**Background**

We make automation for machine tools and sell it through dealers. Their customers are small machine shops that turn and mill short batches. Somebody stands at the machine only to swap parts. They need a loading station on a cart: a six-axis collaborative arm, a store of blanks and a touch screen, moved to whichever machine has work.

**Goals**

- Store at least 25 upright steel blanks, 80 mm in diameter and up to 150 mm tall. At 20 minutes a part, that fills a shift.
- Carry 10 kg at the arm's flange, besides the gripper.
- Reach at least 1.2 m from the shoulder axis to the last wrist axis.
- Roll by hand with the store full, then stand without floor anchors.
- When stopped, or when the mains fail, hold the arm still and keep the blank.
- Let the operator turn the screen and set its height.
- Let a dealer change one arm joint on site with hand tools.

**Constraints**

- Volume: 150 stations a year.
- Works cost: at most €20,000.
- Mass: at most 350 kg with the store empty.
- Access: through a doorway 1.2 m wide.
- Supply: 230 V single phase, 16 A, at most 3 kW; air at 6 bar.
- Tool face: ISO 9409-1-50-4-M6, so that customers can fit their own tools.
- Machine signals: 24 V, with a two-channel stop chain.
- Surroundings: coolant mist and chips; arm to IP54.
- People work beside it: contact limits of ISO/TS 15066.

# The design

### What the blank asks of the arm

A steel blank of 80 x 150 weighs 0.00503 m² x 0.15 m x 7850 = 5.9 kg. The rated case is heavier: 10 kg plus a gripper of about 2 kg, at full reach. That load alone puts 12 x 9.81 x 1.353 = 159 N m on the shoulder. The arm's own mass roughly doubles it.

### Where the blanks stand, and how high the shoulder sits

| Choice | Alternative | Why it loses |
|---|---|---|
| Five tiers of six at one end | Flat field on the deck | The fingers come in level, so a part put back in front would block the blanks behind it |
| Arm on a 165 mm riser | Arm on the deck | To lift a blank held at mid-height from the top corner, the wrist must be 659 mm out and 1052 up: 1241 mm. The links give 1230. The riser cuts this to 1105 |
| Size 32 gear in the shoulder | Size 25 | Its peak is 204 N m; the shoulder needs about 327 |
| Cast housings | Milled from billet | The large one starts as 164 x 187 x 157 mm, or 13 kg, and most becomes chips; the cost limit decides for casting |

Tiers are 213 mm apart. Less the 12 mm rail and a nest floor 22 mm above it, 179 mm remains. Lifting out of the 10 mm nest leaves 169, and a full rail above may sag 4: a 150 mm blank clears by 15.

### One joint in three sizes

Each joint is a hollow strain wave gear, frameless motor and spring-applied brake in a cartridge, with two encoders and its drive board under a rear cap. The harness runs through bores of 20, 15 and 10 mm. One construction keeps drawings, jigs and dealer training to a single pattern.

| Axis | Needed, N m | Motor through gear, lasting | Gear, mean / peak | Brake x ratio |
|---|---|---|---|---|
| J1 | no weight about an upright axis | 335 | 281 / 459 | 540 |
| J2 | 327, estimate | 335 | 281 / 459 | 540 |
| J3 | 126, estimate | 156 | 140 / 204 | 200 |
| J4 | about 32 with a blank | 39 | 51 / 70 | 84 |
| J5 | about 20 | 39 | 51 / 70 | 84 |
| J6 | about 16 | 39 | 51 / 70 | 84 |

Motor figures are torque x ratio x 0.65. At full reach J2 exceeds its gear's mean rating. A cycle spends little time there, but a customer could program one that stays longer. The controller therefore works out each cycle's mean torque on J2 from the load and the path, and refuses any above 281 N m.

The upper arm is a 105 mm tube, bored to a 3 mm wall at its ends. With four screw holes removed, 327 N m gives about 16 N/mm².

A spigot enters each socket, and the cones of radial screws draw its shoulder tight. One screw stands 6° off its pitch, so a replacement joint cannot go on turned. A silicone band covers the screws.

### A hand that stays outside the rack

The gripper gives 600 N a jaw. In vees of 120°, each pad presses with 600 / (2 cos 30°) = 346 N. Four pads at friction 0.17 hold 235 N, four times the blank's weight. But ISO/TS 15066 allows only 140 N on a finger caught between pad and blank. A safety scanner must cut the gripper valve's supply before anyone comes within reach of the fingers; it adds to the cost. Still to be worked out are how many scanners it takes to see round the cart, how far out they must see, and how they cut this valve alone, since the safety sockets stop the whole arm. The two-coil valve also finishes a grip once begun: 10 mm at 60 mm/s takes 0.17 s, in which somebody walking at 1.6 m/s comes 0.27 m nearer.

The fingers put the blank 244 mm from J6's axis. The jaws then stop 30 mm outside the tier's edge, and only the fingers pass under the tier above.

### A cart that rolls, then stands

The frame is welded from 50 mm wide tube and carries a 10 mm steel deck. Four feet take the load at the machine, with the wheels 2 mm off the floor. A full rack adds 178 kg; about 190 kg then rests on each rack-end castor, which is rated at 250. If one arm-end wheel hangs over a dip, the rack-end castor on its side bears 190 + 98 / 2 = 239, too near the rating for an estimate: weigh it full, or fit stronger castors.

With the arm stretched sideways, 39 kg of arm and load pulls over the feet with 327 - 39 x 9.81 x 0.405 = 172 N m. The other 270 kg resists with about 1070.

The rack is aluminium. Its 16.7 million mm³ of plate and bar weighs 45 kg; in steel it would be 131, and the station would pass 350.

The screen hangs on a swing arm with a stop pin at each end. Its mast slides in a post; two sprung screws hold it while the clamp is loose: 4 x 70 N x 0.2 = 56 N against about 42 of weight. Oiled by mist, at 0.1, they hold only 28, so they need springs above 105 N.

### Materials and processes at 150 a year

| Pieces | Material | Process and what it asks |
|---|---|---|
| Joint housings, elbow | A356 | Sand cast round one core; stock on cored bores |
| Caps, casings, rear plates, base, collars | 6061-T6 | Turned; the casings' seats in one chucking |
| Output flanges | 7075-T6 | Turned; rim hard anodised for the seal |
| Motor shafts | C45 | Turned, journals ground |
| Seam bands | Silicone | Extruded and cut |
| Hose clamps | PA12 | Powder printed, no tool |
| Frame, deck, riser, screen arm | S235 | Sawn or laser cut, then welded; the deck is screwed on |
| Skins, door, end cover | DC01, 1.5 mm | Laser cut, folded where needed |
| Rack | 6061-T6 | Sawn or laser cut, drilled |
| Blank holders | PA6-GF30 | Moulded: 4500 a year justify a simple two-plate tool |

Gears, motors, brakes, bearings, encoders, gripper, switchgear, screen, castors and feet are bought.

### Supply, air and what a stop does

A 48 V supply feeds the arm through a 30 A fuse and two contactors. A separate release line feeds brakes, gate drivers and board logic, so a falling arm that feeds the bus cannot hold its own brakes open.

A stop tells the controller at once. After 0.3 s it drops the contactors and the release line, and springs close the brakes. The gripper's two-coil valve stays as last set, so the blank stays held.

Air tubes and the gripper's lead run in a 30 mm hose outside the arm. It slides through the forearm clamps, so the loop behind the elbow can feed the wrist.

### Building and servicing it

1. Assemble and test each joint on the bench.
2. Weld and coat the frame; fit castors, feet and the wired switch panel.
3. Bolt on the deck with its riser, then the rack.
4. Build the arm from the base outward, threading the harness.
5. Add tool, hose, screen arm, door and end cover.

To change a joint, the dealer opens the caps, unplugs the harness, rolls the bands aside and removes the radial screws.

### Check against the brief

| Target | Verdict |
|---|---|
| 25 blanks, 150 mm tall | Met: 30, with 15 mm above a 150 mm blank; 4 x 6 = 24 are loaded by hand, and the arm carries 6 more to the top tier |
| 10 kg at the flange | Missed as a lasting load at full reach: J2's gear bears a mean of 281 N m against 327. Met for short holds by estimate. Will the buyer accept 10 kg as a lasting load only out to 1353 x 281 / 327 = 1163 mm with the arm straight, and less with only the elbow bent? If not, J2 needs a larger gear, and a larger motor too, as 335 clears an estimated 327 by only 2%; both add mass and cost |
| Reach 1.2 m | Met: 710 + 520 + 123 = 1353 mm |
| Rolls full | Castor load met by estimate on four wheels, open on three; pushing force to be tested |
| Stands unanchored | Tipping met by estimate; skidding in a hard stop to be tested |
| Arm and blank held | Brakes exceed every holding torque; grip after loss of air to be tested |
| Screen turns, height sets | Met: 81.5° of swing; the mast slides about 98 mm down and 110 up |
| Joint changed on site | Provided for; to be tested |
| €20,000 | Not costed, which must be done before release, scanner included; the shared joint, sand castings and printed clamps serve it |
| 350 kg | Met by estimate: 300 kg |
| 1.2 m doorway | Met: 1030 mm, arm folded and screen swung to the rack end |
| 230 V, 16 A, 3 kW | Met for lasting load: fused arm and release lines plus 24 V supply total 1.8 kW before losses. Both supplies at full output would draw about (2496 + 240) / 0.9 = 3040 W, so the controller must cap the arm's current; short peaks to be tested |
| 6 bar air, 24 V signals | Met: gripper rated at 6 bar; 24 V sockets, stop chain in two channels |
| ISO tool face | Met: four M6 on 50 mm, recess 31.5, pin 6 |
| IP54, ISO/TS 15066 | Missed at the fingers: 600 N against 140; the rest to be tested |

Trade-offs I accept:

- A 10 kg load must keep its centre within about 0.3 m of J4's axis, or that motor exceeds its lasting torque.
- At the large output flange, screw friction carries 12 x 7.2 kN x 0.15 x 36 mm = 467 N m against a peak of 459, and a brake closing on the moving arm can bring 540. Two dowels back it up, but only after a slip, so the screws must be of class 12.9: at 12 kN each they carry 778.
- The small motor shaft keeps only 0.73 mm outside its screw counterbores.
- The hose allows J6 a third of a turn each way. The arm has software limits and no hard stops.
- The top nests are 1774 mm above the floor, which is high for loading 6 kg by hand. A dropped blank could hurt the loader, so people load and empty only the four tiers below. The controller has the arm carry six blanks up from the fourth tier, which is then filled again, and bring the finished parts down once that tier is empty; that takes arm time.

The model that follows still lacks the scanner, class 12.9 screws at the large output flanges, mast springs above 105 N, and the controller's program for J2's mean torque, the arm's current and the top tier. I will not release it without them, nor before the buyer has answered on J2's load.

design.py (build123d, millimetres) builds the pieces and their assembly, and ends with product, the parts list, where each made piece names the folder of its shop programs. Its other words: bodies: what moves as one, the first standing still; joins: how the copies of a body hold; joints: a tree, each at 0 in the pose drawn; stops: copies that meet at the end of a range; couples: gears, screws, belts and cables; cables: drawn only; order: each copy with the way it comes from, and how far; show: about six seconds of the product at work; bends: pressed aside as the other moves; yearly: how many are made in a year; spec: the ratings, loads, sizes and flows of such a product; drives: what moves each axis; tools: tool points with their payload. Part 1 of 4:

FILE: design.py
"""CNC tending station: a six-axis collaborative arm on a cabinet cart, with a five-tier rack and a touch screen."""

import math
from collections import defaultdict
from functools import cache, partial
from typing import NamedTuple

from build123d import *


# ---------------------------------------------------------------- arm: axes and pose
BASE_X = 410  # J1 from the middle of the cart
SHOULDER_H, UPPER_ARM, FOREARM = 174, 710, 520  # riser to J2, J2 to J3, J3 to J4
POSE_1, POSE_2, POSE_3 = -20, 18.5, -135
POSE_4, POSE_6 = -90 - POSE_2 - POSE_3, 180
TURN, ELBOW_TURN = 360, 160  # software limits, each way
EFFICIENCY = 0.65  # of the strain wave gears
PAYLOAD = 10


class JointSize:
    """One of the three sizes of joint."""


def by_size(**rows):
    sizes = JointSize(), JointSize(), JointSize()
    for name, values in rows.items():
        for size, value in zip(sizes, values):
            setattr(size, name, value)
    return sizes


# ---------------------------------------------------------------- joints: J1 and J2, J3, J4 to J6
BIG, MID, SMALL = SIZES = by_size(
    size=(32, 25, 17),
    speed=(120, 180, 180),  # degrees a second
    # housing: a barrel with a side port; lengths run from where their axes cross
    barrel=(164, 128, 92), front=(80, 78, 56), back=(77, 63, 61), nose=(3, 2, 1), blend=(6, 4, 4),
    port=(140, 108, 84), socket_l=(17, 17, 15),
    cap_h=(10, 9, 10), cap_edge=(8, 6, 3.5), cap_ring=(90, 70, 50),
    wall=(5, 4.5, 4), ledge_t=(10, 8, 7), rim=(126, 102, 71), rim_t=(8, 7, 7),
    socket=(124, 94, 68), spigot_bore=(106, 78, 54), port_m=(5, 5, 4), port_n=(12, 8, 8), port_screw=(16, 12, 12),
    screw_line=(10, 10, 8),  # from the face of a socket
    seal_track=(140, 110, 79),  # the output flange's rim, on which the lip seal runs
    cap_pcd=(136, 109, 78), cap_seal=(151.5, 117.5, 85.5), cap_skin=(3, 2.5, 2.2),
    # strain wave gear, a hollow unit on its own crossed roller bearing
    gear_flange=(147, 115, 84), gear_flange_t=(11, 9, 7), gear_pcd=(132, 102, 74), gear_m=(5, 4, 3), gear_screw=(25, 20, 16),
    gear_body=(115, 90, 64), gear_depth=(32.5, 27.5, 28.5), out_z=(25, 21, 20), gear_l=(65.5, 55.5, 56.5),
    gear_bore=(36, 29, 19), gear_shaft=(44, 35, 24), out_d=(97, 76, 54), out_pcd=(72, 57, 40), out_screw=(12, 10, 8),
    in_d=(54, 42, 32), in_pcd=(45, 35.5, 25.5), in_m=(4, 3, 3), in_screw=(25, 25, 12),
    dowel=((5, 12), (4, 10), (3, 8)), dowel_pcd=(86, 67, 48),
    ratio=(120, 100, 120), gear_rated=(178, 87, 31), gear_average=(281, 140, 51), gear_peak=(459, 204, 70),
    gear_grams=((3160, 900, 300), (1530, 420, 150), (710, 200, 90)),
    # frameless motor
    stator=(115, 85, 60), stack=(25, 23, 10), coil=(6.5, 5.5, 4.5), stator_bore=(87, 63, 43), rotor_bore=(72, 51, 33),
    stator_rim=(2.8, 2.2, 1.8), slots=(24, 18, 18), poles=(28, 20, 20),
    torque=(4.3, 2.4, 0.5), amps=(27.5, 20, 6.6), motor_grams=((549, 370, 367), (291, 170, 191), (68, 70, 54)),
    # motor casing, shaft and bearings (name, bore, outside, width)
    casing=(121, 94, 68), casing_flange_t=(5, 4, 3), tail=(93, 93, 66), tail_bore=(81, 81, 54), window=(30, 30, 21),
    lead_r=(51, 38.3, 27.2), lead_hole=(7.5, 5.8, 3.6), lead=(3.2, 2.6, 1.5),
    shaft_bore=(28, 20, 13.5), flat=(1, 0.8, 0.6),
    motor_bearing=((6807, 35, 47, 7), (6805, 25, 37, 7), (6803, 17, 26, 5)),
    wave=((39.2, 0.6, 2.2, 90), (30.5, 0.4, 1.8, 60), (21.4, 0.3, 1.4, 40)),  # wave spring behind it: bore, sheet, working height, newtons
    tube_bearing=((6805, 25, 37, 7), (6803, 17, 26, 5), (6801, 12, 21, 5)),
    # brake, encoders, cable tube and output flange
    brake=(78, 70, 50), brake_h=(16, 14, 11), brake_pcd=(70, 62, 43), brake_screw=(20, 16, 12), brake_torque=(4.5, 2, 0.7), brake_grams=(470, 330, 130),
    ring=(48, 42, 30), tube=(26, 18, 12.5), tube_bore=(20, 15, 10), web=(6, 5, 4.5),
    # drive board: flats let the leads come round its edge, to plugs that all lie on the cap's side
    board_size=("Large", "Medium", "Small"), board=(120, 96, 68), board_flat=(52, 42, 28), board_hole=(22, 17, 14), post_pcd=(87, 87, 60),
    gap_pad=((8, 35), (8, 35), (7, 25)), bridge_shift=(10, 0, 0),  # the pad takes the bridge's heat to the rear plate
    # where the leads leave the plugs, outward and sideways in their window; of two, the first is for power and the second for signals
    port_plugs=(((44, -21), (44, -3)), ((31, -18), (33, -2)), ((26.5, -6),)), tube_plugs=(((19, -6), (19, 9)), ((22, -2),), ((8.5, 0),)),
    motor_plug=((46, -21.5), (30, -21.5), (21, -15)), brake_plug=((46, 6), (36, 3), (25, 15)),
    encoder_plugs=(((46, -22), (46, 20)), ((37, -17), (37, 15)), ((23, -15), (23, 15))), plug_h=(4, 4, 2.5),
    core=(3.5, 3.5, 2), core_corner=((73.5, -3, -30), (58, -3, -29), (38, -2, -31)),  # the cores that feed it, and where they pass the motor casing
)
SEAM = 2  # between a barrel's front and the next port
BAND_STRETCH = 0.021  # seam bands are drawn as they are made, smaller than their necks
GEAR_SCREWS, INPUT_SCREWS, GEAR_DOWELS = 12, 6, (15, 165)
DOWEL_PLAY, DOWEL_FLOAT, DOWEL_END_ROOM = 0.03, 0.5, 0.5  # a dowel's room in its slot beside a pilot: across, along the radius, and over its end
ODD_HOLE = 6  # degrees: one radial screw stands off its pitch, so that a port goes together one way only and the axis keeps its zero
DRAW = 0.15  # a spigot's holes lie so much nearer its shoulder, so that the screws' cones draw the shoulder tight
WINDOWS, POSTS = (0, 120, 240), (60, 180, 300)  # round the casing's tail, from the port
PORT_SIDE, MOTOR_SIDE, ENCODER_SIDE = WINDOWS
MOTOR_HEAD_AT, OUTPUT_HEAD_AT = POSTS[1:]  # read heads
AIR_GAP, READ_GAP = 0.6, 0.3
RING_W, HEAD_L, HEAD_W, HEAD_HOLES = 4, 8.5, 16, 11  # encoder rings and read heads
PLATE_T, PLATE_PILOT, STANDOFF_L, STANDOFF_STUD, BOARD_T = 5, 3, 5, 8, 1.6
GAP_PAD_T, LEAD_ROOM = STANDOFF_L - 0.5, 4.5  # LEAD_ROOM: from a board's flat to the leads that pass it
PLUG_PEG, PLUG_PEGS, PLUG_PEG_BACK = 3, 7.7, 13.2  # Micro-Fit 3.0: size, how far apart, and how far behind the leads' way out
SEAL_W, SEAL_DEEP = 4, 0.5  # lip seal round the output flange, and how far it lies under the barrel's front
CAP_CORD, CAP_GROOVE, CAP_GROOVE_DEEP = 1.5, 2, 1.2  # O-ring under the cap
CAP_SCREW = 16  # M3; they stand inside the O-ring, so each has a seal under its head
CAP_RING_DEEP = 0.6  # shallow dish in the cap's face
FLANGE_BOSS, FLANGE_PILOT, SHAFT_ROOM = 4, 0.6, 1.6  # output flange: floor over the web, pilot, room for the gear's shaft
SLIP, CARTRIDGE_SLIP, BOND, TUBE_BOND = 0.05, 0.14, 0.04, 0.15  # play on the diameter: spigots, cartridge, bonded seats, bonded stock tube
BEARING_FIT, BEARING_FLOAT = 0.01, 0.02  # inner rings sit on ground seats, k5; the motor bearing's outer ring slides, G7
RING_PLAY = 0.03  # encoder rings are bonded on ground seats, and drawn off warm by two tapped holes; the output's, bored E7, slips over the bearing's seat
SUNK = 0.5  # countersunk heads lie so far under a round face
CORE_STOCK = 4  # on the diameter of cored bores


def band_wall(outside):
    """In steps of 0.5."""
    return max(3, math.ceil(outside / 20) / 2)


def neck_under(outside):
    return round((outside - 2 * band_wall(outside)) * (1 + BAND_STRETCH), 1)


for j in SIZES:
    j.neck = neck_under(j.port)
    j.port_x = j.barrel / 2 + j.blend + j.socket_l
    j.lip = j.gear_flange + 1
    j.seat = j.front - j.web - j.out_z  # the gear's seat; the heights below run from it, toward the output
    j.ledge = j.seat - j.casing_flange_t
    j.input = j.out_z + 1 - j.gear_l
    j.stack_rear = j.input - 1 - j.stack
    j.drum_rear = j.stack_rear - 3.5
    j.floor_front = j.stack_rear - j.coil - 1.5
    j.floor_rear = j.floor_front - j.motor_bearing[3] - 1
    j.bearing_front = j.floor_front + j.wave[2]
    j.shaft_tail = j.motor_bearing[1] - 0.5
    j.shaft_end = j.floor_rear - j.brake_h - 0.5 - RING_W
    j.out_ring = j.shaft_end - 1 - RING_W
    j.plate_front = j.out_ring - 1
    j.tail_end = j.plate_front - PLATE_PILOT
    j.board_z = j.plate_front - PLATE_T - STANDOFF_L
    j.plug_z = j.board_z - BOARD_T - j.plug_h
    j.tube_end = j.plate_front - j.tube_bearing[3]
    j.tube_front = j.out_z + j.web + FLANGE_BOSS
    j.dowel_slot = j.dowel[0] + DOWEL_FLOAT, j.dowel[0] + DOWEL_PLAY, j.dowel[1] / 2 + DOWEL_END_ROOM  # length, width, depth
    j.head_r = j.ring / 2 + READ_GAP + HEAD_L / 2

# ---------------------------------------------------------------- base, links and tool flange
BASE_FOOT, BASE_FOOT_T, BASE_BODY, BASE_PCD = 196, 14, 158, 176
BASE_DOWEL, BASE_DOWEL_L = 8, 20  # half of each stands in a blind hole of the riser
BASE_SLOT = BASE_DOWEL + DOWEL_FLOAT, BASE_DOWEL + DOWEL_PLAY  # for one of the two: length and width
BASE_H = SHOULDER_H - BIG.front - SEAM
BASE_FLOOR, BASE_SOCKET = 8, 32  # its floor and the hole of the supply socket
ELBOW_D, ELBOW_FRONT, ELBOW_BACK, ELBOW_ROUND, ELBOW_WALL = 122, 64, 53, 36, 5
ELBOW_CROWN = 3  # its end leaves the sand
ELBOW_PORT_X = ELBOW_D / 2 + SMALL.blend + SMALL.socket_l
UPPER_TUBE, UPPER_WALL, FORE_TUBE, FORE_WALL = 105, 3, 86, 3  # the walls at the ends, which are bored for the collars
TUBE_STOCK = 0.5  # the stock's wall is so much thicker
SHOULDER_COLLAR, ELBOW_COLLAR, FORE_COLLAR = 30, 10, 16  # the lengths that show
TUBE_LAP, TUBE_SCREWS = 30, 4  # collars in their tubes
UPPER_L = UPPER_ARM - BIG.port_x - SHOULDER_COLLAR - ELBOW_COLLAR - MID.port_x
FORE_L = FOREARM - ELBOW_PORT_X - 2 * FORE_COLLAR - SMALL.port_x
UPPER_Y = -(BIG.port_x + SEAM + BIG.front)  # planes of the links, sideways from J1
FORE_Y = UPPER_Y + MID.front + SEAM + ELBOW_FRONT
WRIST_STEP = SMALL.front + SEAM + SMALL.port_x
TOOL_FLANGE, TOOL_FLANGE_H, TOOL_NOSE_H = 86, 40, 5
TOOL_ROOM, TOOL_ROOM_H, TOOL_SOCKET_Z = 62, 26, 21
ISO_FACE, ISO_PCD, ISO_RECESS, ISO_RECESS_H, ISO_PIN = 63, 50, 31.5, 6, 6  # ISO 9409-1-50-4-M6
HOSE, HOSE_OFF, CLAMP_W, CLAMP_WALL, CLAMP_GAP, CLAMP_LUG = 30, 28, 14, 7, 1, 11  # HOSE_OFF: from the tube's skin to the hose's middle
UPPER_CLAMPS, FORE_CLAMPS = (208, 522), (170, 385)  # from J2 and from J3
NUT_PLAY = 0.4  # across the flats of a printed pocket
HOSE_PLAY = 2  # the hose slides through the forearm's clamps, so that the loop behind the elbow feeds the wrist
WRIST_HOSE_OFF, SADDLE_T, STRAP_W, STRAP_T = 88, 3, 9, 0.7  # a band clip holds its last holder on the back of J6's barrel

# ---------------------------------------------------------------- tool; x points along the fingers, z away from the flange
ADAPTER_T = 4
ADAPTER_SLOT = ISO_PIN + DOWEL_FLOAT, ISO_PIN + DOWEL_PLAY  # for the flange's pin: length and width
TOOL_REAR, TOOL_FRONT, TOOL_W, TOOL_H, TOOL_WALL = -72, 104, 70, 60, 5
TOOL_EYE, TOOL_EYE_X, NOZZLE_X = 24, -8, 82
GRIPPER_X, GRIPPER_L, GRIPPER_W, GRIPPER_H = 83, 74, 58, 48
GUIDE_L, GUIDE_W = 15, 102  # the gripper's head, in which the jaws run
GRIPPER_HOLES, GRIPPER_PORTS, SPANNER_ROOM = (34, 38), 22, 19  # a socket spanner reaches the air fittings
JAW_Y, JAW_L, JAW_W, JAW_TONGUE, JAW_STROKE, JAW_HOLES = 28, 34, 18, 28, 6, 20  # shut, the jaws leave 26 for a finger, ISO 13854
SLEEVE, SLEEVE_L, SLEEVE_SEAT = 7, 12, 2.5  # centring sleeves between jaw and finger
JAW_X = GRIPPER_X + GRIPPER_L / 2
FINGER_L, FINGER_T, FINGER_OUT, FINGER_VEE = 159, 10, 36, 124
BLANK, GRIP_AT, VEE_LEAN, VEE_FLANK = 80, -4, 30, 31  # the jaws meet a blank at GRIP_AT, in vees of 120 degrees
PAD, PAD_H, PAD_SHANK, PAD_SHANK_L = 10, 2.5, 5, 6  # serrated pads in the vees' flanks
GRIP_FORCE = 600  # newtons a jaw at 0.6 MPa: at friction 0.17 the four pads hold 235 N, three times a blank of 8 kg

# ---------------------------------------------------------------- cart
FRAME_L, FRAME_W, TUBE, RAIL_H, TUBE_WALL, TUBE_R = 1186, 736, 50, 40, 3, 6  # welded frame under the skins
SKIN, SKIN_R = 1.5, 1.5
SKIRT_Z, DECK_Z, DECK_T, CORNER_T = 78, 790, 10, 12
HALF_L, HALF_W = FRAME_L / 2 + SKIN, FRAME_W / 2 + SKIN
FRAME_Z, TOP_Z = SKIRT_Z + CORNER_T, DECK_Z - DECK_T
POST_Z, POST_L = FRAME_Z + RAIL_H, TOP_Z - FRAME_Z - RAIL_H - TUBE
RAIL_Y = (FRAME_W - TUBE) / 2
PORTALS = (-443, 393, (FRAME_L - TUBE) / 2)  # posts with a top rail: under the rack, at the hinges, at the arm end
BEAM_Y, DECK_BOLTS, POST_HOLES = 200, (-280, -150, 150, 280), (200, 445, 690)
NOTCH_X = PORTALS[0] - TUBE / 2 - SKIN
NOTCH = ((-HALF_L, 170), (NOTCH_X, 595), (NOTCH_X, 665), (-HALF_L, 725))  # waist at the rack end
COVER_CHEEK = ((HALF_L - 12, 176), (470, 220), (470, 275), (HALF_L - 12, 720))  # the black cover's cheeks
COVER_GAP, HATCH = 1.5, (600, 480)  # hatch behind the black cover
COVER_INLETS = (-182, 368), (-110, 320)  # air and mains (y, z)
KEYHOLE, KEYHOLE_DROP = 12, 11  # the black cover hangs on its two top screws
DOOR_W, DOOR_LOW, DOOR_TOP, DOOR_GAP, DOOR_FLANGE = 726, 133, 750, 3, 20
HINGE_X, HINGE_Y, HINGE_Z, HINGE_HOLES, HINGE_LEAF_Y = 352, -HALF_W + 10, (220, 660), 30, 29  # concealed hinges
HINGE_POST_X = PORTALS[1] - TUBE / 2
LATCH_X, LATCH_Z, LATCH_W, LATCH_L, LATCH_T, LATCH_HOLES = -296, 478, 30, 132, 7, (-30, -95)
SEAL_BASE, SEAL_LAP, SEAL_T, SEAL_SQUEEZE = 8, 8, 6, 0.8  # the door's seal: on the skin, and behind the door
CAM_L, CAM_W, CAM_T, CAM_SQUARE, CAM_PLAY, STRIKE_L, STRIKE_W = 88, 32, 6, 8, 0.2, 68, 40
CAM_RAMP, CAM_RAMP_ANGLE = 3, 25  # its leading edge draws the door onto the seal
CAM_DEEP = DOOR_FLANGE + CAM_T + CAM_PLAY  # the strike lies between the door's flange and the cam
STOP_FRONT, STOP_REAR, BUTTON_HOLE = (-393, 748), (490, 700), 22.3
FOOT_X, FOOT_Y, FOOT_D, FOOT_M, FOOT_H, EAR_W, EAR_OUT = 531, 405, 90, 16, 148, 112, 34
SOLE_T = 3  # rubber under each foot
CASTOR_X, CASTOR_Y, CASTOR_H, CASTOR_WHEEL, CASTOR_TRAIL, CASTOR_PLATE, CASTOR_HOLES = 408, 328, 76, 63, 28, (78, 76), (60, 60)
CASTOR_TREAD, CASTOR_T, CASTOR_PIN = 38, 4, 12  # the wheel's width, the sheet of plate and fork, and the axle
CASTOR_TURN = 180  # the way in which the wheels trail
RISER, RISER_H, RISER_WALL, RISER_R, RISER_PLATE = 250, 165, 6, 12, 15
RISER_BOLTS, RISER_WAY, DECK_WAY, CABLE_X = 190, 210, 200, 460  # from the hatch, a hand reaches through deck and riser to the arm's plug
CABLE_HOLE, AIR_WAY, DECK_LINES = 40, (450, 310), ((8, 7, 0), (5, -3, -9), (4, -9, 0), (4, -3, 9))  # the air and three leads through one seal (size, x, y)
VALVES, VALVE_HOLES, REGULATOR, REGULATOR_HOLES = ((40, 32), (40, 97)), 16, (-58, 90), 80  # on the riser's rear face (x, height)
FAN, FAN_HOLES, FAN_T, FAN_AT, VENT_AT = 120, 105, 25, (-250, 230), (0, 660)  # in the rear skin
SOCKETS, SOCKET_Z, M20_HOLE = {"Network socket": (130,), "Safety socket": (180, 230), "Machine socket": (280,)}, 230, 20.5  # in the rear skin (x)
ISOLATOR_AT = (150, 752.5)  # at the rack end, above the waist (y, z)
EARTH_FRAME, EARTH_DOOR = (-380, 270), (280, 620)  # studs inside the rear skin and the door (x, z)
EARTH_COVER, EARTH_DECK = (-40, 320), (-285, 265)  # studs inside the end cover (y, z) and under the deck (x, y)
HOSE_AT, HOSE_HIGH, HOSE_FOOT_T, HOSE_FOOT_HOLES = (521, 269), 55, 4, 56  # where the black hose begins, behind the riser
PANEL_T, PANEL_LOW, PANEL_TOP, PANEL_HOLE = 2, 310, 720, 7  # mounting plate
DIN_W, DIN_H, DIN_L, DIN_AT, DIN_HOLES = 35, 7.5, 520, (-140, 630), 490  # top-hat rail EN 60715
DIN_UNITS = {  # along the rail: x, width, height, depth
    "Breaker": ((-360,), 36, 85, 72), "Terminal row": ((-285,), 100, 55, 46), "Fuse holder": ((-212,), 36, 80, 62), "Contactor": ((-166, -116), 45, 80, 86),
    "Safety relay": ((-65,), 45, 100, 114), "Supply 24 V": ((-3,), 66, 125, 113), "Network switch": ((52,), 30, 100, 80)}
PANEL_UNITS = {  # on the plate: x, z, width, height, depth
    "Supply 48 V": (-230, 430, 280, 180, 65), "Controller": (190, 430, 280, 200, 120), "Brake chopper": (240, 640, 180, 60, 45)}
UNIT_EAR = 16

# ---------------------------------------------------------------- rack and screen
RACK_W, RACK_PLATE_W, RACK_PLATE_L, RACK_PLATE_T, SPACER_W, SPACER_T = 1022, 1030, 450, 10, 50, 16
RACK_X, RACK_Z = -HALF_L, DECK_Z + SPACER_T + RACK_PLATE_T
SPACERS, SPACER_HOLES = (RACK_X + 50, RACK_X + 400), (-320, 0, 320)
UPRIGHT_W, UPRIGHT_T, UPRIGHT_H, UPRIGHT_FOOT, UPRIGHT_TOE, UPRIGHT_HOLES = 128, 12, 954, 178, (30, 115), (25, 89, 153)
UPRIGHT_X = RACK_X + 4
TIERS, TIER_PITCH, TIER_LOW, TIER_W, TIER_T, TIER_HOLES = 5, 213, 78, 120, 12, 80
TIER_L = RACK_W - 2 * UPRIGHT_T
TIE_X, TIE_Z, TIE_H, TIE_HOLES = 128, 36, 60, 36
HOLDERS, HOLDER_PITCH, HOLDER, HOLDER_H, HOLDER_SKIRT, HOLDER_WALL, HOLDER_R = 6, 160, 110, 32, 20, 3, 12
NEST, NEST_DEEP, NEST_LEAD, WELL, PEG, PEG_X, DRAFT = BLANK + 2, 10, 3, 56, 5, 16, 1.5  # the screw lies in the well
HANDLE_X, HANDLE_Y, HANDLE_L, HANDLE_H, HANDLE_D = -222, 470, 110, 40, 12
PIVOT, SWING, SWING_L = (-520, -250, 630), -103.5, 442
BRACKET_T, BRACKET_W, BRACKET_TIP, WASHER_T = 4, 80, 54, 1
PIVOT_HOLE, BUSH, BUSH_WALL = 10.2, 16, 3  # the bush keeps the arm's walls apart under the bolt
SWING_RANGE, STOP_PIN, STOP_ALONG = [-66.5, 15], 12, (38, 30)  # a pin at each end, so far along the arm
LEAD_AT = (-170, 45)  # the gland of the screen's cable: y, and down the slant from the waist
POST_H, POST_WALL, MAST, MAST_WALL, MAST_LOW, MAST_L = 255, 4, 40, 2, 100, 520
MAST_SHIFT = (TUBE - MAST) / 2 - POST_WALL
LEVER_Z, MAST_SCREWS, DRAG_SCREW_L = 238, (215, 242), 16  # two sprung screws keep the mast up while the lever is slack
SCREEN_Z, SCREEN_W, SCREEN_H, SCREEN_T, SCREEN_SHIFT, VESA, SCREEN_PLATE_T = 545, 320, 225, 32, 12, 100, 3  # VESA 100
BUTTON_BOX, BUTTON_BOX_AT, BUTTON_BOX_HOLES = 68, (112, -172), 48  # from the screen's middle

# ---------------------------------------------------------------- screws
PITCH = {2: 0.4, 3: 0.5, 4: 0.7, 5: 0.8, 6: 1, 8: 1.25, 10: 1.5, 16: 2, 20: 1.5, 22: 1.5, 32: 1.5}
CLEAR = {2: 2.4, 3: 3.4, 4: 4.5, 5: 5.5, 6: 6.6, 8: 9, 10: 11}
CAP_HEAD = {2: 3.8, 3: 5.5, 4: 7, 5: 8.5, 6: 10, 8: 13, 10: 16}  # ISO 4762
HEAD_ROOM = {3: 6, 4: 7.5, 5: 9.5, 6: 11}
BUTTON_HEAD = {3: 5.7, 4: 7.6, 5: 9.5, 6: 10.5}  # ISO 7380
SUNK_HEAD = 2.24  # ISO 10642, times the thread
NUTS = {4: (7, 5), 6: (10, 5.2), 8: (13, 9.2), 10: (16, 11.4), 16: (24, 14.8), 20: (26, 5), 32: (38, 5)}  # across flats, height
WELD_NUTS = {8: (14, 6.5)}  # DIN 929
CLINCH_SHANK = 5.4  # M4


class RivetNut(NamedTuple):
    hole: float
    head: float
    head_t: float
    neck: float
    neck_l: float
    length: float  # under the head


RIVET_NUTS = {5: RivetNut(7, 10, 1, 5.6, 6.5, 12), 6: RivetNut(9, 13, 1.5, 7.2, 7.5, 14)}


# ================================================================ modelling helpers
UP, DOWN = (Align.CENTER, Align.CENTER, Align.MIN), (Align.CENTER, Align.CENTER, Align.MAX)
X, Y, Z = Vector(1, 0, 0), Vector(0, 1, 0), Vector(0, 0, 1)
FLIP = Rot(180, 0, 0)


def frame(origin, x, z):
    return Plane(origin, x, z).location


def facing(origin, z):
    return Plane(origin, z_dir=z).location


def polar(radius, angle, z=0):
    return Vector(radius * math.cos(math.radians(angle)), radius * math.sin(math.radians(angle)), z)


def spread(count, start=0):
    return [start + 360 * k / count for k in range(count)]


def circle_of(pcd, angles, z, way=Z):
    """Places on a bolt circle."""
    return [facing(polar(pcd / 2, a, z), way) for a in angles]


def round_of(d, count, z, odd=0):
    """Places that look outward from a cylinder; the first stands odd degrees off its pitch."""
    first, *rest = spread(count, 180 / count)
    return [frame(polar(d / 2, a, z), Z, polar(1, a)) for a in (first + odd, *rest)]


def grid_of(dx, dy, z=0, way=Z, at=(0, 0)):
    return [facing((at[0] + i * dx / 2, at[1] + k * dy / 2, z), way) for i in (-1, 1) for k in (-1, 1)]


def outline(corners, plane=Plane.XY):
    """A sketch through corners (x, y); a third number breaks the corner: a chamfer, or a radius if it is negative."""
    with BuildSketch() as sketch:
        Polygon(*[c[:2] for c in corners], align=None)
        for x, y, size in (c for c in corners if len(c) > 2):
            corner = sketch.vertices().sort_by_distance((x, y, 0))[0]
            chamfer(corner, size) if size > 0 else fillet(corner, -size)
    return plane * sketch.sketch


def half_section(profile):
    """The section of a turned piece, from corners (diameter, z)."""
    return outline([(d / 2, *rest) for d, *rest in profile], Plane.XZ)


def folded(line, t, r):
    """Corners of sheet t thick, lying to the left of a line and bent with inside radius r."""
    points = [Vector(p) for p in line]
    ways = [(b - a).normalized() for a, b in zip(points, points[1:])]
    near, far = [], []
    for p, a, b in zip(points, [ways[0], *ways], [*ways, ways[-1]]):
        q, turn = p + Z.cross(a + b) * (t / (1 + a.dot(b))), a.cross(b).Z
        radii = ((), ()) if abs(turn) < 1e-9 else ((-r - t,), (-r,)) if turn > 0 else ((-r,), (-r - t,))
        near.append((p.X, p.Y, *radii[0]))
        far.append((q.X, q.Y, *radii[1]))
    return near + far[::-1]


class Holes(NamedTuple):
    """Like holes. Each place lies in a mouth and looks out of the metal; a tapped hole has its thread's size."""
    places: list
    d: float
    depth: float
    kind: str = "drill"  # or "tap", "ream", "flat" (flat bottom)
    through: bool = True
    sink: float = 0  # diameter of a 90 degree countersink


def tapped(places, m, depth, through=True):
    return Holes(places, m, depth, "tap", through)


def sunk(places, m, depth, below=0):
    return Holes(places, CLEAR[m], depth, sink=SUNK_HEAD * m + 2 * below)


def drill(*groups):
    """Cuts holes into the part that is being built."""
    for holes in groups:
        with Locations(*holes.places):
            if holes.sink:
                CounterSinkHole(holes.d / 2, holes.sink / 2, holes.depth, 90)
            else:
                Cylinder(holes.d / 2, holes.depth, align=DOWN, mode=Mode.SUBTRACT)


def disc(d, z0, z1, mode=Mode.ADD):
    """Adds or cuts a cylinder about z."""
    with Locations((0, 0, (z0 + z1) / 2)):
        Cylinder(d / 2, abs(z1 - z0), mode=mode)


def block(x0, x1, y0, y1, z0, z1, mode=Mode.ADD):
    with Locations(((x0 + x1) / 2, (y0 + y1) / 2, (z0 + z1) / 2)):
        Box(abs(x1 - x0), abs(y1 - y0), abs(z1 - z0), mode=mode)


def cut_radial_slots(pcd, angles, length, width, depth):
    """Cuts slots on a bolt circle, from z = 0 upward."""
    with BuildSketch(mode=Mode.PRIVATE) as slots:
        with Locations(*[Rot(0, 0, angle) * Pos(pcd / 2, 0) for angle in angles]):
            SlotOverall(length, width)
    extrude(slots.sketch, depth, dir=Z, mode=Mode.SUBTRACT)


def turned(profile, holes=()):
    with BuildPart() as piece:
        revolve(half_section(profile), Axis.Z)
        drill(*holes)
    return piece.part


def ring(outside, bore, z0, z1, edge=0.3):
    return turned([(bore, z0, edge), (outside, z0, edge), (outside, z1, edge), (bore, z1, edge)])


def plate(sketch, t, holes=()):
    with BuildPart() as piece:
        extrude(sketch, t, dir=Z)
        drill(*holes)
    return piece.part


def box_section(side, wall, r, other=None):
    with BuildSketch() as section:
        RectangleRounded(side, other or side, r)
        RectangleRounded(side - 2 * wall, (other or side) - 2 * wall, r - wall, mode=Mode.SUBTRACT)
    return section.sketch


# ================================================================ joints: made pieces
def port_frame(x):
    """On the face of a side port, looking into it."""
    return frame((x, 0, 0), Z, -X)


def socket_holes(j, neck, face=Location()):
    """Countersunk holes round a socket; face looks into it."""
    return sunk([face * p for p in round_of(neck, j.port_n, j.screw_line, ODD_HOLE)], j.port_m, (neck - j.socket) / 2 + 0.5, SUNK)


def spigot_holes(j, z):
    """Tapped holes round the spigot whose shoulder lies at z."""
    return tapped(round_of(j.socket, j.port_n, z + j.screw_line - DRAW, ODD_HOLE), j.port_m, (j.socket - j.spigot_bore) / 2 + 0.5)


def spigot(j, z):
    top = z + j.socket_l - 0.5
    return [(j.socket - SLIP, z), (j.socket - SLIP, top, 0.8), (j.spigot_bore, top, 0.5)]


def tee(profile, port, port_x, blend):
    """A turned body with a side port along x, blended into it."""
    with BuildPart() as body:
        add(turned(profile), rotation=(0, 0, 180))
        Cylinder(port / 2, port_x, rotation=(0, 90, 0), align=UP)
        fillet([e for e in body.edges() if e.geom_type not in (GeomType.LINE, GeomType.CIRCLE)], blend)
    return body.part


@cache
def housing_skin(j):
    return tee([(0, -j.back), (j.barrel, -j.back), (j.barrel, j.front), (0, j.front)], j.port, j.port_x, j.blend)


@cache
def housing_room(j):
    """The cored hollow."""
    inside, under, rim = j.barrel - 2 * j.wall, j.ledge - j.ledge_t, j.rim_t - j.back
    with BuildPart() as room:
        Cylinder((j.socket - CORE_STOCK) / 2, j.port_x, rotation=(0, 90, 0), align=UP)
        disc(j.barrel, under, j.front, Mode.SUBTRACT)  # the ledge and the lip run on across the port
        add(turned([(0, -j.back), (j.rim, -j.back), (j.rim, rim), (inside, rim, -3), (inside, under, -3), (j.casing - CORE_STOCK, under),
                    (j.casing - CORE_STOCK, j.ledge + 2), (j.lip - CORE_STOCK, j.ledge + 2, -3), (j.lip - CORE_STOCK, j.front), (0, j.front)]), rotation=(0, 0, 180))
    return room.part


def cut_socket(j, neck, face):
    """Machines a port: the socket with its lead-in, and the neck that the band lies on."""
    with Locations(face):
        add(turned([(0, -1), (j.socket + 3, -1), (j.socket, 0.5), (j.socket, j.socket_l), (0, j.socket_l)]), mode=Mode.SUBTRACT)
        add(turned([(neck, 0), (neck + 10, 0), (neck + 10, j.socket_l), (neck, j.socket_l)]), mode=Mode.SUBTRACT)


def housing_holes(j):
    return [tapped(circle_of(j.gear_pcd, spread(GEAR_SCREWS), j.ledge), j.gear_m, j.ledge_t + 3),
            tapped(circle_of(j.cap_pcd, POSTS, -j.back, -Z), 3, j.rim_t + 3),
            socket_holes(j, j.neck, port_frame(j.port_x))]


def housing(j):
    """Cast T housing: the cartridge seats on the ledge, and the output seal is pressed into the lip."""
    with BuildPart() as body:
        add(housing_skin(j))
        chamfer(body.edges().group_by(Axis.Z)[-1], j.nose)
        add(housing_room(j), mode=Mode.SUBTRACT)
        add(turned([(0, j.ledge - j.ledge_t), (j.casing, j.ledge - j.ledge_t), (j.casing, j.ledge, 0.5), (j.lip, j.ledge),
                    (j.lip, j.front - 0.5), (j.lip + 1, j.front), (0, j.front)]), mode=Mode.SUBTRACT)
        cut_socket(j, j.neck, port_frame(j.port_x))
        drill(*housing_holes(j))
    return body.part


def cap_profile(j):
    """Stands on its rim."""
    under, dish = j.cap_h - j.cap_skin, j.cap_h - CAP_RING_DEEP
    return [(j.rim, 0, 0.5), (j.barrel, 0, 0.5), (j.barrel, j.cap_h, -j.cap_edge), (j.cap_ring, j.cap_h), (j.cap_ring, dish), (0, dish), (0, under), (j.rim, under)]


def cap_holes(j):
    return [sunk(circle_of(j.cap_pcd, POSTS, j.cap_h), 3, j.cap_h)]


def cap(j):
    with BuildPart() as lid:
        revolve(half_section(cap_profile(j)), Axis.Z)
        with BuildSketch():  # groove of the O-ring
            Circle((j.cap_seal + CAP_GROOVE) / 2)
            Circle((j.cap_seal - CAP_GROOVE) / 2, mode=Mode.SUBTRACT)
        extrude(amount=CAP_GROOVE_DEEP, mode=Mode.SUBTRACT)
        drill(*cap_holes(j))
    return lid.part


def cut_windows(j, z0, z1, flat=None):
    """Three flats that let leads and plugs through."""
    for angle in WINDOWS:
        with Locations(Rot(0, 0, angle)):
            block(flat or j.window, j.casing, -j.casing, j.casing, z0, z1, Mode.SUBTRACT)


def casing_profile(j):
    """From the gear's seat rearward: the gear's bore, the stator's seat, the floor with the bearing, and the tail round the brake."""
    _, _, outer, width = j.motor_bearing
    coils, pilot = j.stator - 2 * j.stator_rim + 2, j.casing - CARTRIDGE_SLIP
    step = [(j.gear_body + BOND, -j.gear_depth - 0.5), (j.stator + BOND, -j.gear_depth - 0.5, 0.5)] if j.stator < j.gear_body else []
    seat, opening = outer + BEARING_FLOAT, j.shaft_tail + 6.5
    shoulder = (pilot, j.floor_rear, 0.3) if pilot - j.tail > 1 else (pilot, j.floor_rear + 1)
    return [(j.gear_body + BOND, 0, 0.5), *step, (j.stator + BOND, j.stack_rear), (coils, j.stack_rear), (coils, j.floor_front),
            (seat, j.floor_front, 0.3), (seat, j.floor_front - width), (opening, j.floor_front - width), (opening, j.floor_rear),
            (j.tail_bore, j.floor_rear), (j.tail_bore, j.tail_end, 0.3), (j.tail, j.tail_end, 0.3), (j.tail, j.floor_rear), shoulder,
            (pilot, -j.casing_flange_t), (j.gear_flange, -j.casing_flange_t, 0.5), (j.gear_flange, 0, 0.3)]


def casing_holes(j):
    floor = j.floor_front - j.floor_rear
    return [Holes(circle_of(j.gear_pcd, spread(GEAR_SCREWS), 0), CLEAR[j.gear_m], j.casing_flange_t),
            tapped(circle_of(j.brake_pcd, POSTS, j.floor_rear, -Z), 3, floor),
            tapped(circle_of(j.post_pcd, POSTS, j.tail_end, -Z), 3, STANDOFF_STUD, False),
            Holes(circle_of(2 * j.lead_r, WINDOWS[1:2], j.floor_rear, -Z), j.lead_hole, floor)]


def casing(j):
    with BuildPart() as body:
        revolve(half_section(casing_profile(j)), Axis.Z)
        cut_windows(j, j.tail_end, j.floor_rear)
        drill(*casing_holes(j))
    return body.part


def shaft_profile(j, to_grind=0):
    """A pilot in the wave generator, the rotor's drum with its shoulder, the journal, and the tail for brake and encoder."""
    journal, drum, tail = j.motor_bearing[1] + BEARING_FIT + to_grind, j.rotor_bore - BOND, j.shaft_tail - BOND + to_grind
    abutment = j.motor_bearing[1] + 2
    pilot, collar, seat_end = j.gear_bore - 0.03, j.drum_rear + 1.5, j.floor_rear + 0.5
    return [(j.shaft_bore, j.input + 2, 0.3), (pilot, j.input + 2, 0.4), (pilot, j.input), (drum, j.input, 0.5), (drum, collar), (j.rotor_bore + 3, collar), (j.rotor_bore + 3, j.drum_rear),
            (abutment, j.drum_rear), (abutment, j.bearing_front), (journal, j.bearing_front), (journal, seat_end), (tail, j.floor_rear), (tail, j.shaft_end, 0.3), (j.shaft_bore, j.shaft_end, 0.2)]


def shaft_screw_z(j):
    return j.input + 4 - j.in_screw


def shaft_holes(j):
    screws, drum = circle_of(j.in_pcd, spread(INPUT_SCREWS), j.drum_rear, -Z), j.input - j.drum_rear
    light = [Holes(circle_of(j.in_pcd + 10, spread(INPUT_SCREWS, 30), j.drum_rear, -Z), 12, drum)] if j is BIG else []
    return [Holes(screws, HEAD_ROOM[j.in_m], shaft_screw_z(j) - j.drum_rear, "flat", False), Holes(screws, CLEAR[j.in_m], drum), *light]


def shaft(j):
    with BuildPart() as body:
        revolve(half_section(shaft_profile(j)), Axis.Z)
        block(j.shaft_tail / 2 - j.flat - BOND / 2, j.shaft_tail, -j.shaft_tail, j.shaft_tail, j.shaft_end, j.floor_rear, Mode.SUBTRACT)  # drives the brake's hub
        drill(*shaft_holes(j))
    return body.part


def rear_plate_profile(j):
    """Its front lies on z = 0."""
    _, _, outer, width = j.tube_bearing
    pilot = j.tail_bore - SLIP
    return [(outer + BOND, 0, 0.3), (outer + BOND, -width), (outer - 3, -width), (outer - 3, -width - 1), (outer + 5, -width - 1, 0.3), (outer + 5, -PLATE_T),
            (j.tail, -PLATE_T, 0.3), (j.tail, -PLATE_PILOT), (pilot, -PLATE_PILOT), (pilot, 0, 0.5)]


def head_screws(j):
    return [Rot(0, 0, a) * facing((j.head_r, side * HEAD_HOLES / 2, -PLATE_T), -Z) for a in (MOTOR_HEAD_AT, OUTPUT_HEAD_AT) for side in (-1, 1)]


def rear_plate_holes(j):
    return [Holes(circle_of(j.post_pcd, POSTS, -PLATE_T, -Z), CLEAR[3], PLATE_T - PLATE_PILOT), Holes(head_screws(j), CLEAR[2], PLATE_T)]


def rear_plate(j):
    with BuildPart() as body:
        revolve(half_section(rear_plate_profile(j)), Axis.Z)
        cut_windows(j, -PLATE_T, 0)
        drill(*rear_plate_holes(j))
    return body.part


def cable_tube_profile(j, to_grind=0):
    bonded, seat, front, rear = j.tube_bearing[1] - BOND, j.tube_bearing[1] + BEARING_FIT + to_grind, j.out_z + SHAFT_ROOM, j.out_ring + RING_W
    return [(j.tube_bore, j.tube_front, 0.3), (bonded, j.tube_front, 0.3), (bonded, front), (j.tube, front), (j.tube, rear), (seat, rear), (seat, j.tube_end, 0.3), (j.tube_bore, j.tube_end, 0.3)]


def output_flange_profile(j):
    """Lies on the gear's output face at z = 0."""
    floor, bore, pilot, shoulder = j.web + FLANGE_BOSS, j.tube_bearing[1], j.out_d + SLIP, min(j.neck, j.seal_track - 2)
    return [(pilot, -FLANGE_PILOT), (j.seal_track, -FLANGE_PILOT, 0.3), (j.seal_track, j.web, 0.8), (shoulder, j.web), (shoulder, j.web + SEAM), *spigot(j, j.web + SEAM),
            (j.spigot_bore, floor), (bore, floor, 0.5), (bore, SHAFT_ROOM, 0.2), (j.gear_shaft + 2, SHAFT_ROOM), (j.gear_shaft + 2, 0), (pilot, 0)]


def output_flange_holes(j):
    floor = j.web + FLANGE_BOSS
    screws = circle_of(j.out_pcd, spread(GEAR_SCREWS), floor)
    return [Holes(screws, HEAD_ROOM[j.gear_m], FLANGE_BOSS, "flat", False), Holes(screws, CLEAR[j.gear_m], floor), spigot_holes(j, j.web + SEAM)]


def output_flange(j):
    """The pilot alone centres it on the gear; the dowels clock it by the flanks of two radial slots."""
    with BuildPart() as flange:
        revolve(half_section(output_flange_profile(j)), Axis.Z)
        drill(*output_flange_holes(j))
        cut_radial_slots(j.dowel_pcd, GEAR_DOWELS, *j.dowel_slot)
    return flange.part


def peg_holes(j):
    """For the plugs with crimped contacts: those that carry power and signals together, and the small motor's."""
    pegs = [(window, out - sense * PLUG_PEG_BACK, side + k * PLUG_PEGS / 2) for window, plugs, sense in ((PORT_SIDE, j.port_plugs, 1), (ENCODER_SIDE, j.tube_plugs, -1))
            if len(plugs) == 1 for out, side in plugs for k in (-1, 1)]
    pegs += [(MOTOR_SIDE, j.motor_plug[0] - PLUG_PEG_BACK, j.motor_plug[1])] * (j is SMALL)
    return [Holes([Rot(0, 0, window) * Pos(out, side, BOARD_T)], PLUG_PEG, BOARD_T) for window, out, side in pegs]


def board(j):
    """The bare drive board."""
    with BuildPart() as card:
        disc(j.board, 0, BOARD_T)
        disc(j.board_hole, 0, BOARD_T, Mode.SUBTRACT)
        cut_windows(j, 0, BOARD_T, j.board_flat)
        drill(Holes(circle_of(j.post_pcd, POSTS, BOARD_T), 3.2, BOARD_T), *peg_holes(j))
    return card.part


def band(outside, width):
    with BuildPart() as hoop:
        disc(outside, 0, width)
        disc(outside - 2 * band_wall(outside), 0, width, Mode.SUBTRACT)
    return hoop.part


def make_housing_32():
    return housing(BIG)


def make_housing_25():
    return housing(MID)


def make_housing_17():
    return housing(SMALL)


def make_cap_32():
    return cap(BIG)


def make_cap_25():
    return cap(MID)


def make_cap_17():
    return cap(SMALL)


def make_motor_casing_32():
    return casing(BIG)


def make_motor_casing_25():
    return casing(MID)


def make_motor_casing_17():
    return casing(SMALL)


def make_motor_shaft_32():
    return shaft(BIG)


def make_motor_shaft_25():
    return shaft(MID)


def make_motor_shaft_17():
    return shaft(SMALL)


def make_rear_plate_32():
    return rear_plate(BIG)


def make_rear_plate_25():
    return rear_plate(MID)


def make_rear_plate_17():
    return rear_plate(SMALL)


def make_output_flange_32():
    return output_flange(BIG)


def make_output_flange_25():
    return output_flange(MID)


def make_output_flange_17():
    return output_flange(SMALL)


def make_cable_tube_32():
    return turned(cable_tube_profile(BIG))


def make_band_32():
    return band(BIG.port, BIG.socket_l)


def make_cable_tube_25():
    return turned(cable_tube_profile(MID))


def make_band_25():
    return band(MID.port, MID.socket_l)


def make_cable_tube_17():
    return turned(cable_tube_profile(SMALL))


def make_band_17():
    return band(SMALL.port, SMALL.socket_l)


def make_base_band():
    return band(BASE_BODY, BIG.socket_l)


def make_elbow_band():
    return band(ELBOW_D, MID.socket_l)


def make_large_drive_board():
    return board(BIG)


def make_medium_drive_board():
    return board(MID)


def make_small_drive_board():
    return board(SMALL)


# ================================================================ joints: bought pieces, about the gear's seat
def gear_housing(j):
    with BuildPart() as case:
        disc(j.gear_body, -j.gear_depth, j.out_z - 1)
        chamfer(case.edges().filter_by(GeomType.CIRCLE), 0.8)
        disc(j.gear_flange, 0, j.gear_flange_t)
        drill(Holes(circle_of(j.gear_pcd, spread(GEAR_SCREWS), j.gear_flange_t), j.gear_m + 0.5, j.gear_flange_t))
        disc(j.out_d + 0.9, 2, j.out_z, Mode.SUBTRACT)  # the output turns in here, on its crossed rollers
        disc(j.gear_shaft + 0.9, -j.gear_depth, 2, Mode.SUBTRACT)
    return case.part


def gear_output_holes(j):
    return tapped(circle_of(j.out_pcd, spread(GEAR_SCREWS), j.out_z), j.gear_m, 1.5 * j.gear_m)


def gear_output(j):
    dowels = Holes(circle_of(j.dowel_pcd, GEAR_DOWELS, j.out_z), j.dowel[0], j.dowel[1] / 2, "ream", False)
    return turned([(j.gear_shaft + 0.9, 2.3), (j.out_d, 2.3, 0.5), (j.out_d, j.out_z, 0.3), (j.gear_shaft + 0.9, j.out_z)], [gear_output_holes(j), dowels])


def gear_input_holes(j):
    return tapped(circle_of(j.in_pcd, spread(INPUT_SCREWS), j.input, -Z), j.in_m, 4.5)


def gear_input(j):
    return turned([(j.gear_bore, j.input, 0.4), (j.in_d, j.input), (j.in_d, -j.gear_depth - 0.4), (j.gear_shaft, -j.gear_depth - 0.4),
                   (j.gear_shaft, j.out_z + 1, 0.5), (j.gear_bore, j.out_z + 1, 0.5)], [gear_input_holes(j)])


def stator(j):
    with BuildPart() as stack:
        add(ring(j.stator, j.stator_bore, 0, j.stack, 0.4))
        with PolarLocations(j.stator_bore / 2, j.slots):  # slot mouths
            Box(2.4, 1.2, j.stack, align=UP, mode=Mode.SUBTRACT)
    return stack.part


def end_winding(j):
    outside, bore = j.stator - 2 * j.stator_rim, j.stator_bore + 2.6
    return turned([(bore, 0), (outside, 0), (outside, j.coil, 1.2), (bore, j.coil, 1.2)])

def rotor(j):
    outside = j.stator_bore - 2 * AIR_GAP
    with BuildPart() as magnets:
        add(ring(outside, j.rotor_bore, -2, j.stack + 2, 0.4))
        with Locations((0, 0, -2)), PolarLocations(outside / 2, j.poles):  # between the magnets
            Box(4, 0.5, j.stack + 4, align=UP, mode=Mode.SUBTRACT)
    return magnets.part


def race(bearing, play):
    """From one face to the other between a bearing's rings; the balls are drawn as a ridge of the outer ring in the inner's groove"""
    _, bore, outside, width = bearing
    land = bore + 0.32 * (outside - bore) + play
    return [(land, 0), (land, 0.36 * width), (land - 1.2, width / 2), (land, 0.64 * width), (land, width)]


def inner_ring(bearing):
    _, bore, _, width = bearing
    return turned([(bore, 0, 0.3), *race(bearing, 0), (bore, width, 0.3)])


def outer_ring(bearing):
    _, _, outside, width = bearing
    return turned([(outside, 0, 0.3), (outside, width, 0.3), *race(bearing, 0.15)[::-1]])


def wave_spring(j):
    """Three waves, at their working height; it keeps the motor's bearing loaded and takes up the lengths of gear, shaft and casing."""
    bore, sheet, height, _ = j.wave
    swing = (height - sheet) / 2
    edges = [Edge.make_spline([polar(d / 2, a, swing * (1 + math.cos(math.radians(3 * a)))) for a in spread(36)], periodic=True) for d in (bore, j.motor_bearing[2] - 0.4)]
    with BuildPart() as spring:
        extrude(Face.make_surface_from_curves(*edges), sheet, dir=Z)
    return spring.part


def cut_flatted_bore(j, z0, z1):
    with BuildSketch(Plane.XY.offset(z0), mode=Mode.PRIVATE) as bore:
        Circle(j.shaft_tail / 2)
        split(bisect_by=Plane.YZ.offset(j.shaft_tail / 2 - j.flat), keep=Keep.BOTTOM)
    extrude(bore.sketch, z1 - z0, dir=Z, mode=Mode.SUBTRACT)


def brake_grip(j):
    return j.brake_screw - (j.floor_front - j.floor_rear) + 1


def brake(j):
    """Coil, springs and plates round the friction disc; it stands on the casing's floor."""
    screws = circle_of(j.brake_pcd, POSTS, j.brake_h)
    with BuildPart() as body:
        add(ring(j.brake, j.shaft_tail + 7, 0, j.brake_h, 0.5))
        disc(j.brake_pcd - 8, 1.5, 3.5, Mode.SUBTRACT)
        drill(Holes(screws, CLEAR[3], j.brake_h), Holes(screws, HEAD_ROOM[3], j.brake_h - brake_grip(j)))
    return body.part


def brake_disc(j):
    with BuildPart() as hub:
        disc(j.shaft_tail + 6, 0, j.brake_h + 0.5)
        disc(j.brake_pcd - 9, 1.7, 3.3)
        cut_flatted_bore(j, 0, j.brake_h + 0.5)
    return hub.part


def draw_holes(j):
    """For a puller."""
    return tapped(circle_of((j.ring + j.shaft_tail) / 2, spread(2, 90), 0, -Z), 3, RING_W)


def motor_ring(j):
    with BuildPart() as wheel:
        disc(j.ring, 0, RING_W)
        cut_flatted_bore(j, 0, RING_W)
        drill(draw_holes(j))
    return wheel.part


def output_ring(j):
    with BuildPart() as wheel:
        add(ring(j.ring, j.tube_bearing[1] + BEARING_FIT + RING_PLAY, 0, RING_W))
        drill(draw_holes(j))
    return wheel.part


def read_head_holes():
    return tapped([facing((0, side * HEAD_HOLES / 2, 0), -Z) for side in (-1, 1)], 2, 4)


def read_head(height):
    with BuildPart() as head:
        Box(HEAD_L, HEAD_W, height, align=UP)
        chamfer(head.edges().filter_by(Axis.Z), 0.8)
        drill(read_head_holes())
    return head.part


def make_motor_read_head():
    return read_head(2 * (RING_W + 1))


def make_output_read_head():
    return read_head(RING_W + 1)


def gap_pad(j):
    """Sticks to the rear plate's back, along the edge of the motor's window."""
    wide, long = j.gap_pad
    with BuildPart() as pad:
        block(j.window - wide, j.window, -long / 2, long / 2, -GAP_PAD_T, 0)
    return pad.part


def make_large_gap_pad():
    return gap_pad(BIG)


def make_small_gap_pad():
    return gap_pad(SMALL)


def o_ring(bore, cord):
    with BuildPart() as seal:
        Torus((bore + cord) / 2, cord / 2)
    return seal.part


def output_seal(j):
    """Its back lies on z = 0; the lip is drawn 0.2 into its track."""
    track, case = j.seal_track, j.lip - 1.8
    return turned([(track + 1.2, 0), (j.lip + 0.1, 0), (j.lip + 0.1, -SEAL_W, 0.3), (case, -SEAL_W), (case, -1), (track + 2.4, -1), (track + 1.2, 0.4 - SEAL_W), (track - 0.4, 1 - SEAL_W)])


def cap_seal(j):
    return o_ring(j.cap_seal - CAP_CORD, CAP_CORD)


def make_standoff():
    with BuildPart() as post:
        with BuildSketch():
            RegularPolygon(2.75, 6, major_radius=False)
        extrude(amount=STANDOFF_L)
        disc(3, -STANDOFF_STUD, 0)
        disc(3, 1, STANDOFF_L, Mode.SUBTRACT)
    return post.part


# ================================================================ base, links and tool flange
BASE_NECK, ELBOW_NECK = neck_under(BASE_BODY), neck_under(ELBOW_D)
BASE_SOCKET_FRAME, ELBOW_SOCKET_FRAME = frame((0, 0, BASE_H), X, -Z), frame((0, 0, ELBOW_FRONT), X, -Z)
BASE_BOLTS, BASE_DOWELS = spread(4, 45), spread(2)


def base_profile():
    under = BASE_H - BIG.socket_l
    return [(BASE_SOCKET, 0, 0.5), (BASE_FOOT, 0, 0.5), (BASE_FOOT, BASE_FOOT_T, 2), (BASE_BODY, BASE_FOOT_T, -2), (BASE_BODY, under), (BASE_NECK, under), (BASE_NECK, BASE_H, 0.5),
            (BIG.socket, BASE_H, 0.5), (BIG.socket, BASE_FLOOR), (BASE_SOCKET, BASE_FLOOR, 0.5)]


def base_holes():
    return [Holes(circle_of(BASE_PCD, BASE_BOLTS, BASE_FOOT_T), CLEAR[8], BASE_FOOT_T), Holes(circle_of(BASE_PCD, BASE_DOWELS[1:], BASE_FOOT_T), BASE_DOWEL, BASE_FOOT_T, "ream"),
            socket_holes(BIG, BASE_NECK, BASE_SOCKET_FRAME)]


def make_base():
    """One dowel places it on the riser; the other clocks it by the flanks of a radial slot."""
    with BuildPart() as base:
        revolve(half_section(base_profile()), Axis.Z)
        drill(*base_holes())
        cut_radial_slots(BASE_PCD, BASE_DOWELS[:1], *BASE_SLOT, BASE_FOOT_T)
    return base.part


@cache
def elbow_skin():
    return tee([(0, -ELBOW_BACK), (ELBOW_D, ELBOW_CROWN - ELBOW_BACK, -ELBOW_ROUND), (ELBOW_D, ELBOW_FRONT), (0, ELBOW_FRONT)], SMALL.port, ELBOW_PORT_X, SMALL.blend)


@cache
def elbow_room():
    inside, mouth, floor = ELBOW_D - 2 * ELBOW_WALL, MID.socket - CORE_STOCK, ELBOW_WALL - ELBOW_BACK
    under = ELBOW_FRONT - MID.socket_l - 2
    with BuildPart() as room:
        add(turned([(0, floor), (inside, floor + ELBOW_CROWN, ELBOW_WALL - ELBOW_ROUND), (inside, under - 11, -6), (mouth, under), (mouth, ELBOW_FRONT), (0, ELBOW_FRONT)]), rotation=(0, 0, 180))
        Cylinder((SMALL.socket - CORE_STOCK) / 2, ELBOW_PORT_X, rotation=(0, 90, 0), align=UP)
    return room.part


def elbow_holes():
    return [socket_holes(MID, ELBOW_NECK, ELBOW_SOCKET_FRAME), socket_holes(SMALL, SMALL.neck, port_frame(ELBOW_PORT_X))]


def make_elbow():
    """Cast knuckle between J3's output and the forearm."""
    with BuildPart() as body:
        add(elbow_skin())
        add(elbow_room(), mode=Mode.SUBTRACT)
        cut_socket(MID, ELBOW_NECK, ELBOW_SOCKET_FRAME)
        cut_socket(SMALL, SMALL.neck, port_frame(ELBOW_PORT_X))
        drill(*elbow_holes())
    return body.part


def collar_profile(j, tube, wall, length, flare):
    """The spigot for a port points up from z = 0; the plug for the tube points down. flare: the corners that show."""
    plug, end = tube - 2 * wall - TUBE_BOND, -length - TUBE_LAP
    bore = tube - 2 * wall - 12
    step = [(j.spigot_bore, -4), (bore, -4 - abs(j.spigot_bore - bore) / 2)] if bore < j.spigot_bore else [(j.spigot_bore, -length), (bore, -length - (bore - j.spigot_bore) / 2)]
    return [*spigot(j, 0), *step, (bore, end, 0.5), (plug, end, 1), (plug, -length), *flare]


def collar_holes(j, tube, wall, length, _):
    return [spigot_holes(j, 0), tapped(round_of(tube - 2 * wall, TUBE_SCREWS, -length - TUBE_LAP / 2), 4, 6.5)]


COLLARS = {
    "shoulder": (BIG, UPPER_TUBE, UPPER_WALL, SHOULDER_COLLAR, [(UPPER_TUBE + 2, -SHOULDER_COLLAR, 0.5), (UPPER_TUBE + 2, 5 - SHOULDER_COLLAR, -6), (BIG.port, -10, -8), (BIG.port, 0, 0.5)]),
    "elbow": (MID, UPPER_TUBE, UPPER_WALL, ELBOW_COLLAR, [(MID.port, -ELBOW_COLLAR, 1.2), (MID.port, 0, 0.5)]),
    "forearm": (SMALL, FORE_TUBE, FORE_WALL, FORE_COLLAR, [(FORE_TUBE + 3, -FORE_COLLAR, 1.2), (FORE_TUBE + 3, 0, 2.4)])}


def collar(name):
    return turned(collar_profile(*COLLARS[name]), collar_holes(*COLLARS[name]))


def make_shoulder_collar():
    return collar("shoulder")


def make_elbow_collar():
    return collar("elbow")


def make_forearm_collar():
    return collar("forearm")


def link_tube_profile(d, wall, length):
    seat, bore, deep = d - 2 * wall, d - 2 * (wall + TUBE_STOCK), TUBE_LAP + 1
    return [(seat, 0, 0.5), (d, 0), (d, length), (seat, length, 0.5), (seat, length - deep), (bore, length - deep), (bore, deep), (seat, deep)]


def link_tube_holes(d, wall, length):
    return [sunk(round_of(d, TUBE_SCREWS, TUBE_LAP / 2) + round_of(d, TUBE_SCREWS, length - TUBE_LAP / 2), 4, wall + 0.5, SUNK / 2)]


def link_tube(d, wall, length):
    return turned(link_tube_profile(d, wall, length), link_tube_holes(d, wall, length))


def make_upper_tube():
    return link_tube(UPPER_TUBE, UPPER_WALL, UPPER_L)


def make_forearm_tube():
    return link_tube(FORE_TUBE, FORE_WALL, FORE_L)


def tool_flange_profile():
    j, nose = SMALL, TOOL_FLANGE_H - TOOL_NOSE_H
    return [(j.socket, 0, 0.5), (j.neck, 0, 0.3), (j.neck, j.socket_l), (TOOL_FLANGE, j.socket_l, 0.8), (TOOL_FLANGE, nose, 2), (ISO_FACE, nose), (ISO_FACE, TOOL_FLANGE_H, 0.5),
            (ISO_RECESS, TOOL_FLANGE_H, 0.5), (ISO_RECESS, TOOL_FLANGE_H - ISO_RECESS_H), (0, TOOL_FLANGE_H - ISO_RECESS_H), (0, TOOL_ROOM_H), (TOOL_ROOM, TOOL_ROOM_H), (TOOL_ROOM, j.socket_l), (j.socket, j.socket_l)]


ISO_SCREWS, TOOL_SOCKET = spread(4, 45), frame((TOOL_FLANGE / 2, 0, TOOL_SOCKET_Z), Z, X)


def tool_flange_holes():
    return [tapped(circle_of(ISO_PCD, ISO_SCREWS, TOOL_FLANGE_H), 6, 9, False), Holes(circle_of(ISO_PCD, [0], TOOL_FLANGE_H), ISO_PIN, 7, "ream", False),
            socket_holes(SMALL, SMALL.neck), tapped([TOOL_SOCKET], 8, (TOOL_FLANGE - TOOL_ROOM) / 2 + 0.5)]


def make_tool_flange():
    return turned(tool_flange_profile(), tool_flange_holes())


def clamp_screws(tube):
    """Beside the link, in the neck between link and hose, and beside the hose."""
    return [(-tube / 2 - CLAMP_WALL - 4, 0), (tube / 2 + (HOSE_OFF - HOSE / 2) / 2, 0), (tube / 2 + HOSE_OFF + HOSE / 2 + CLAMP_WALL + 4, 0)]
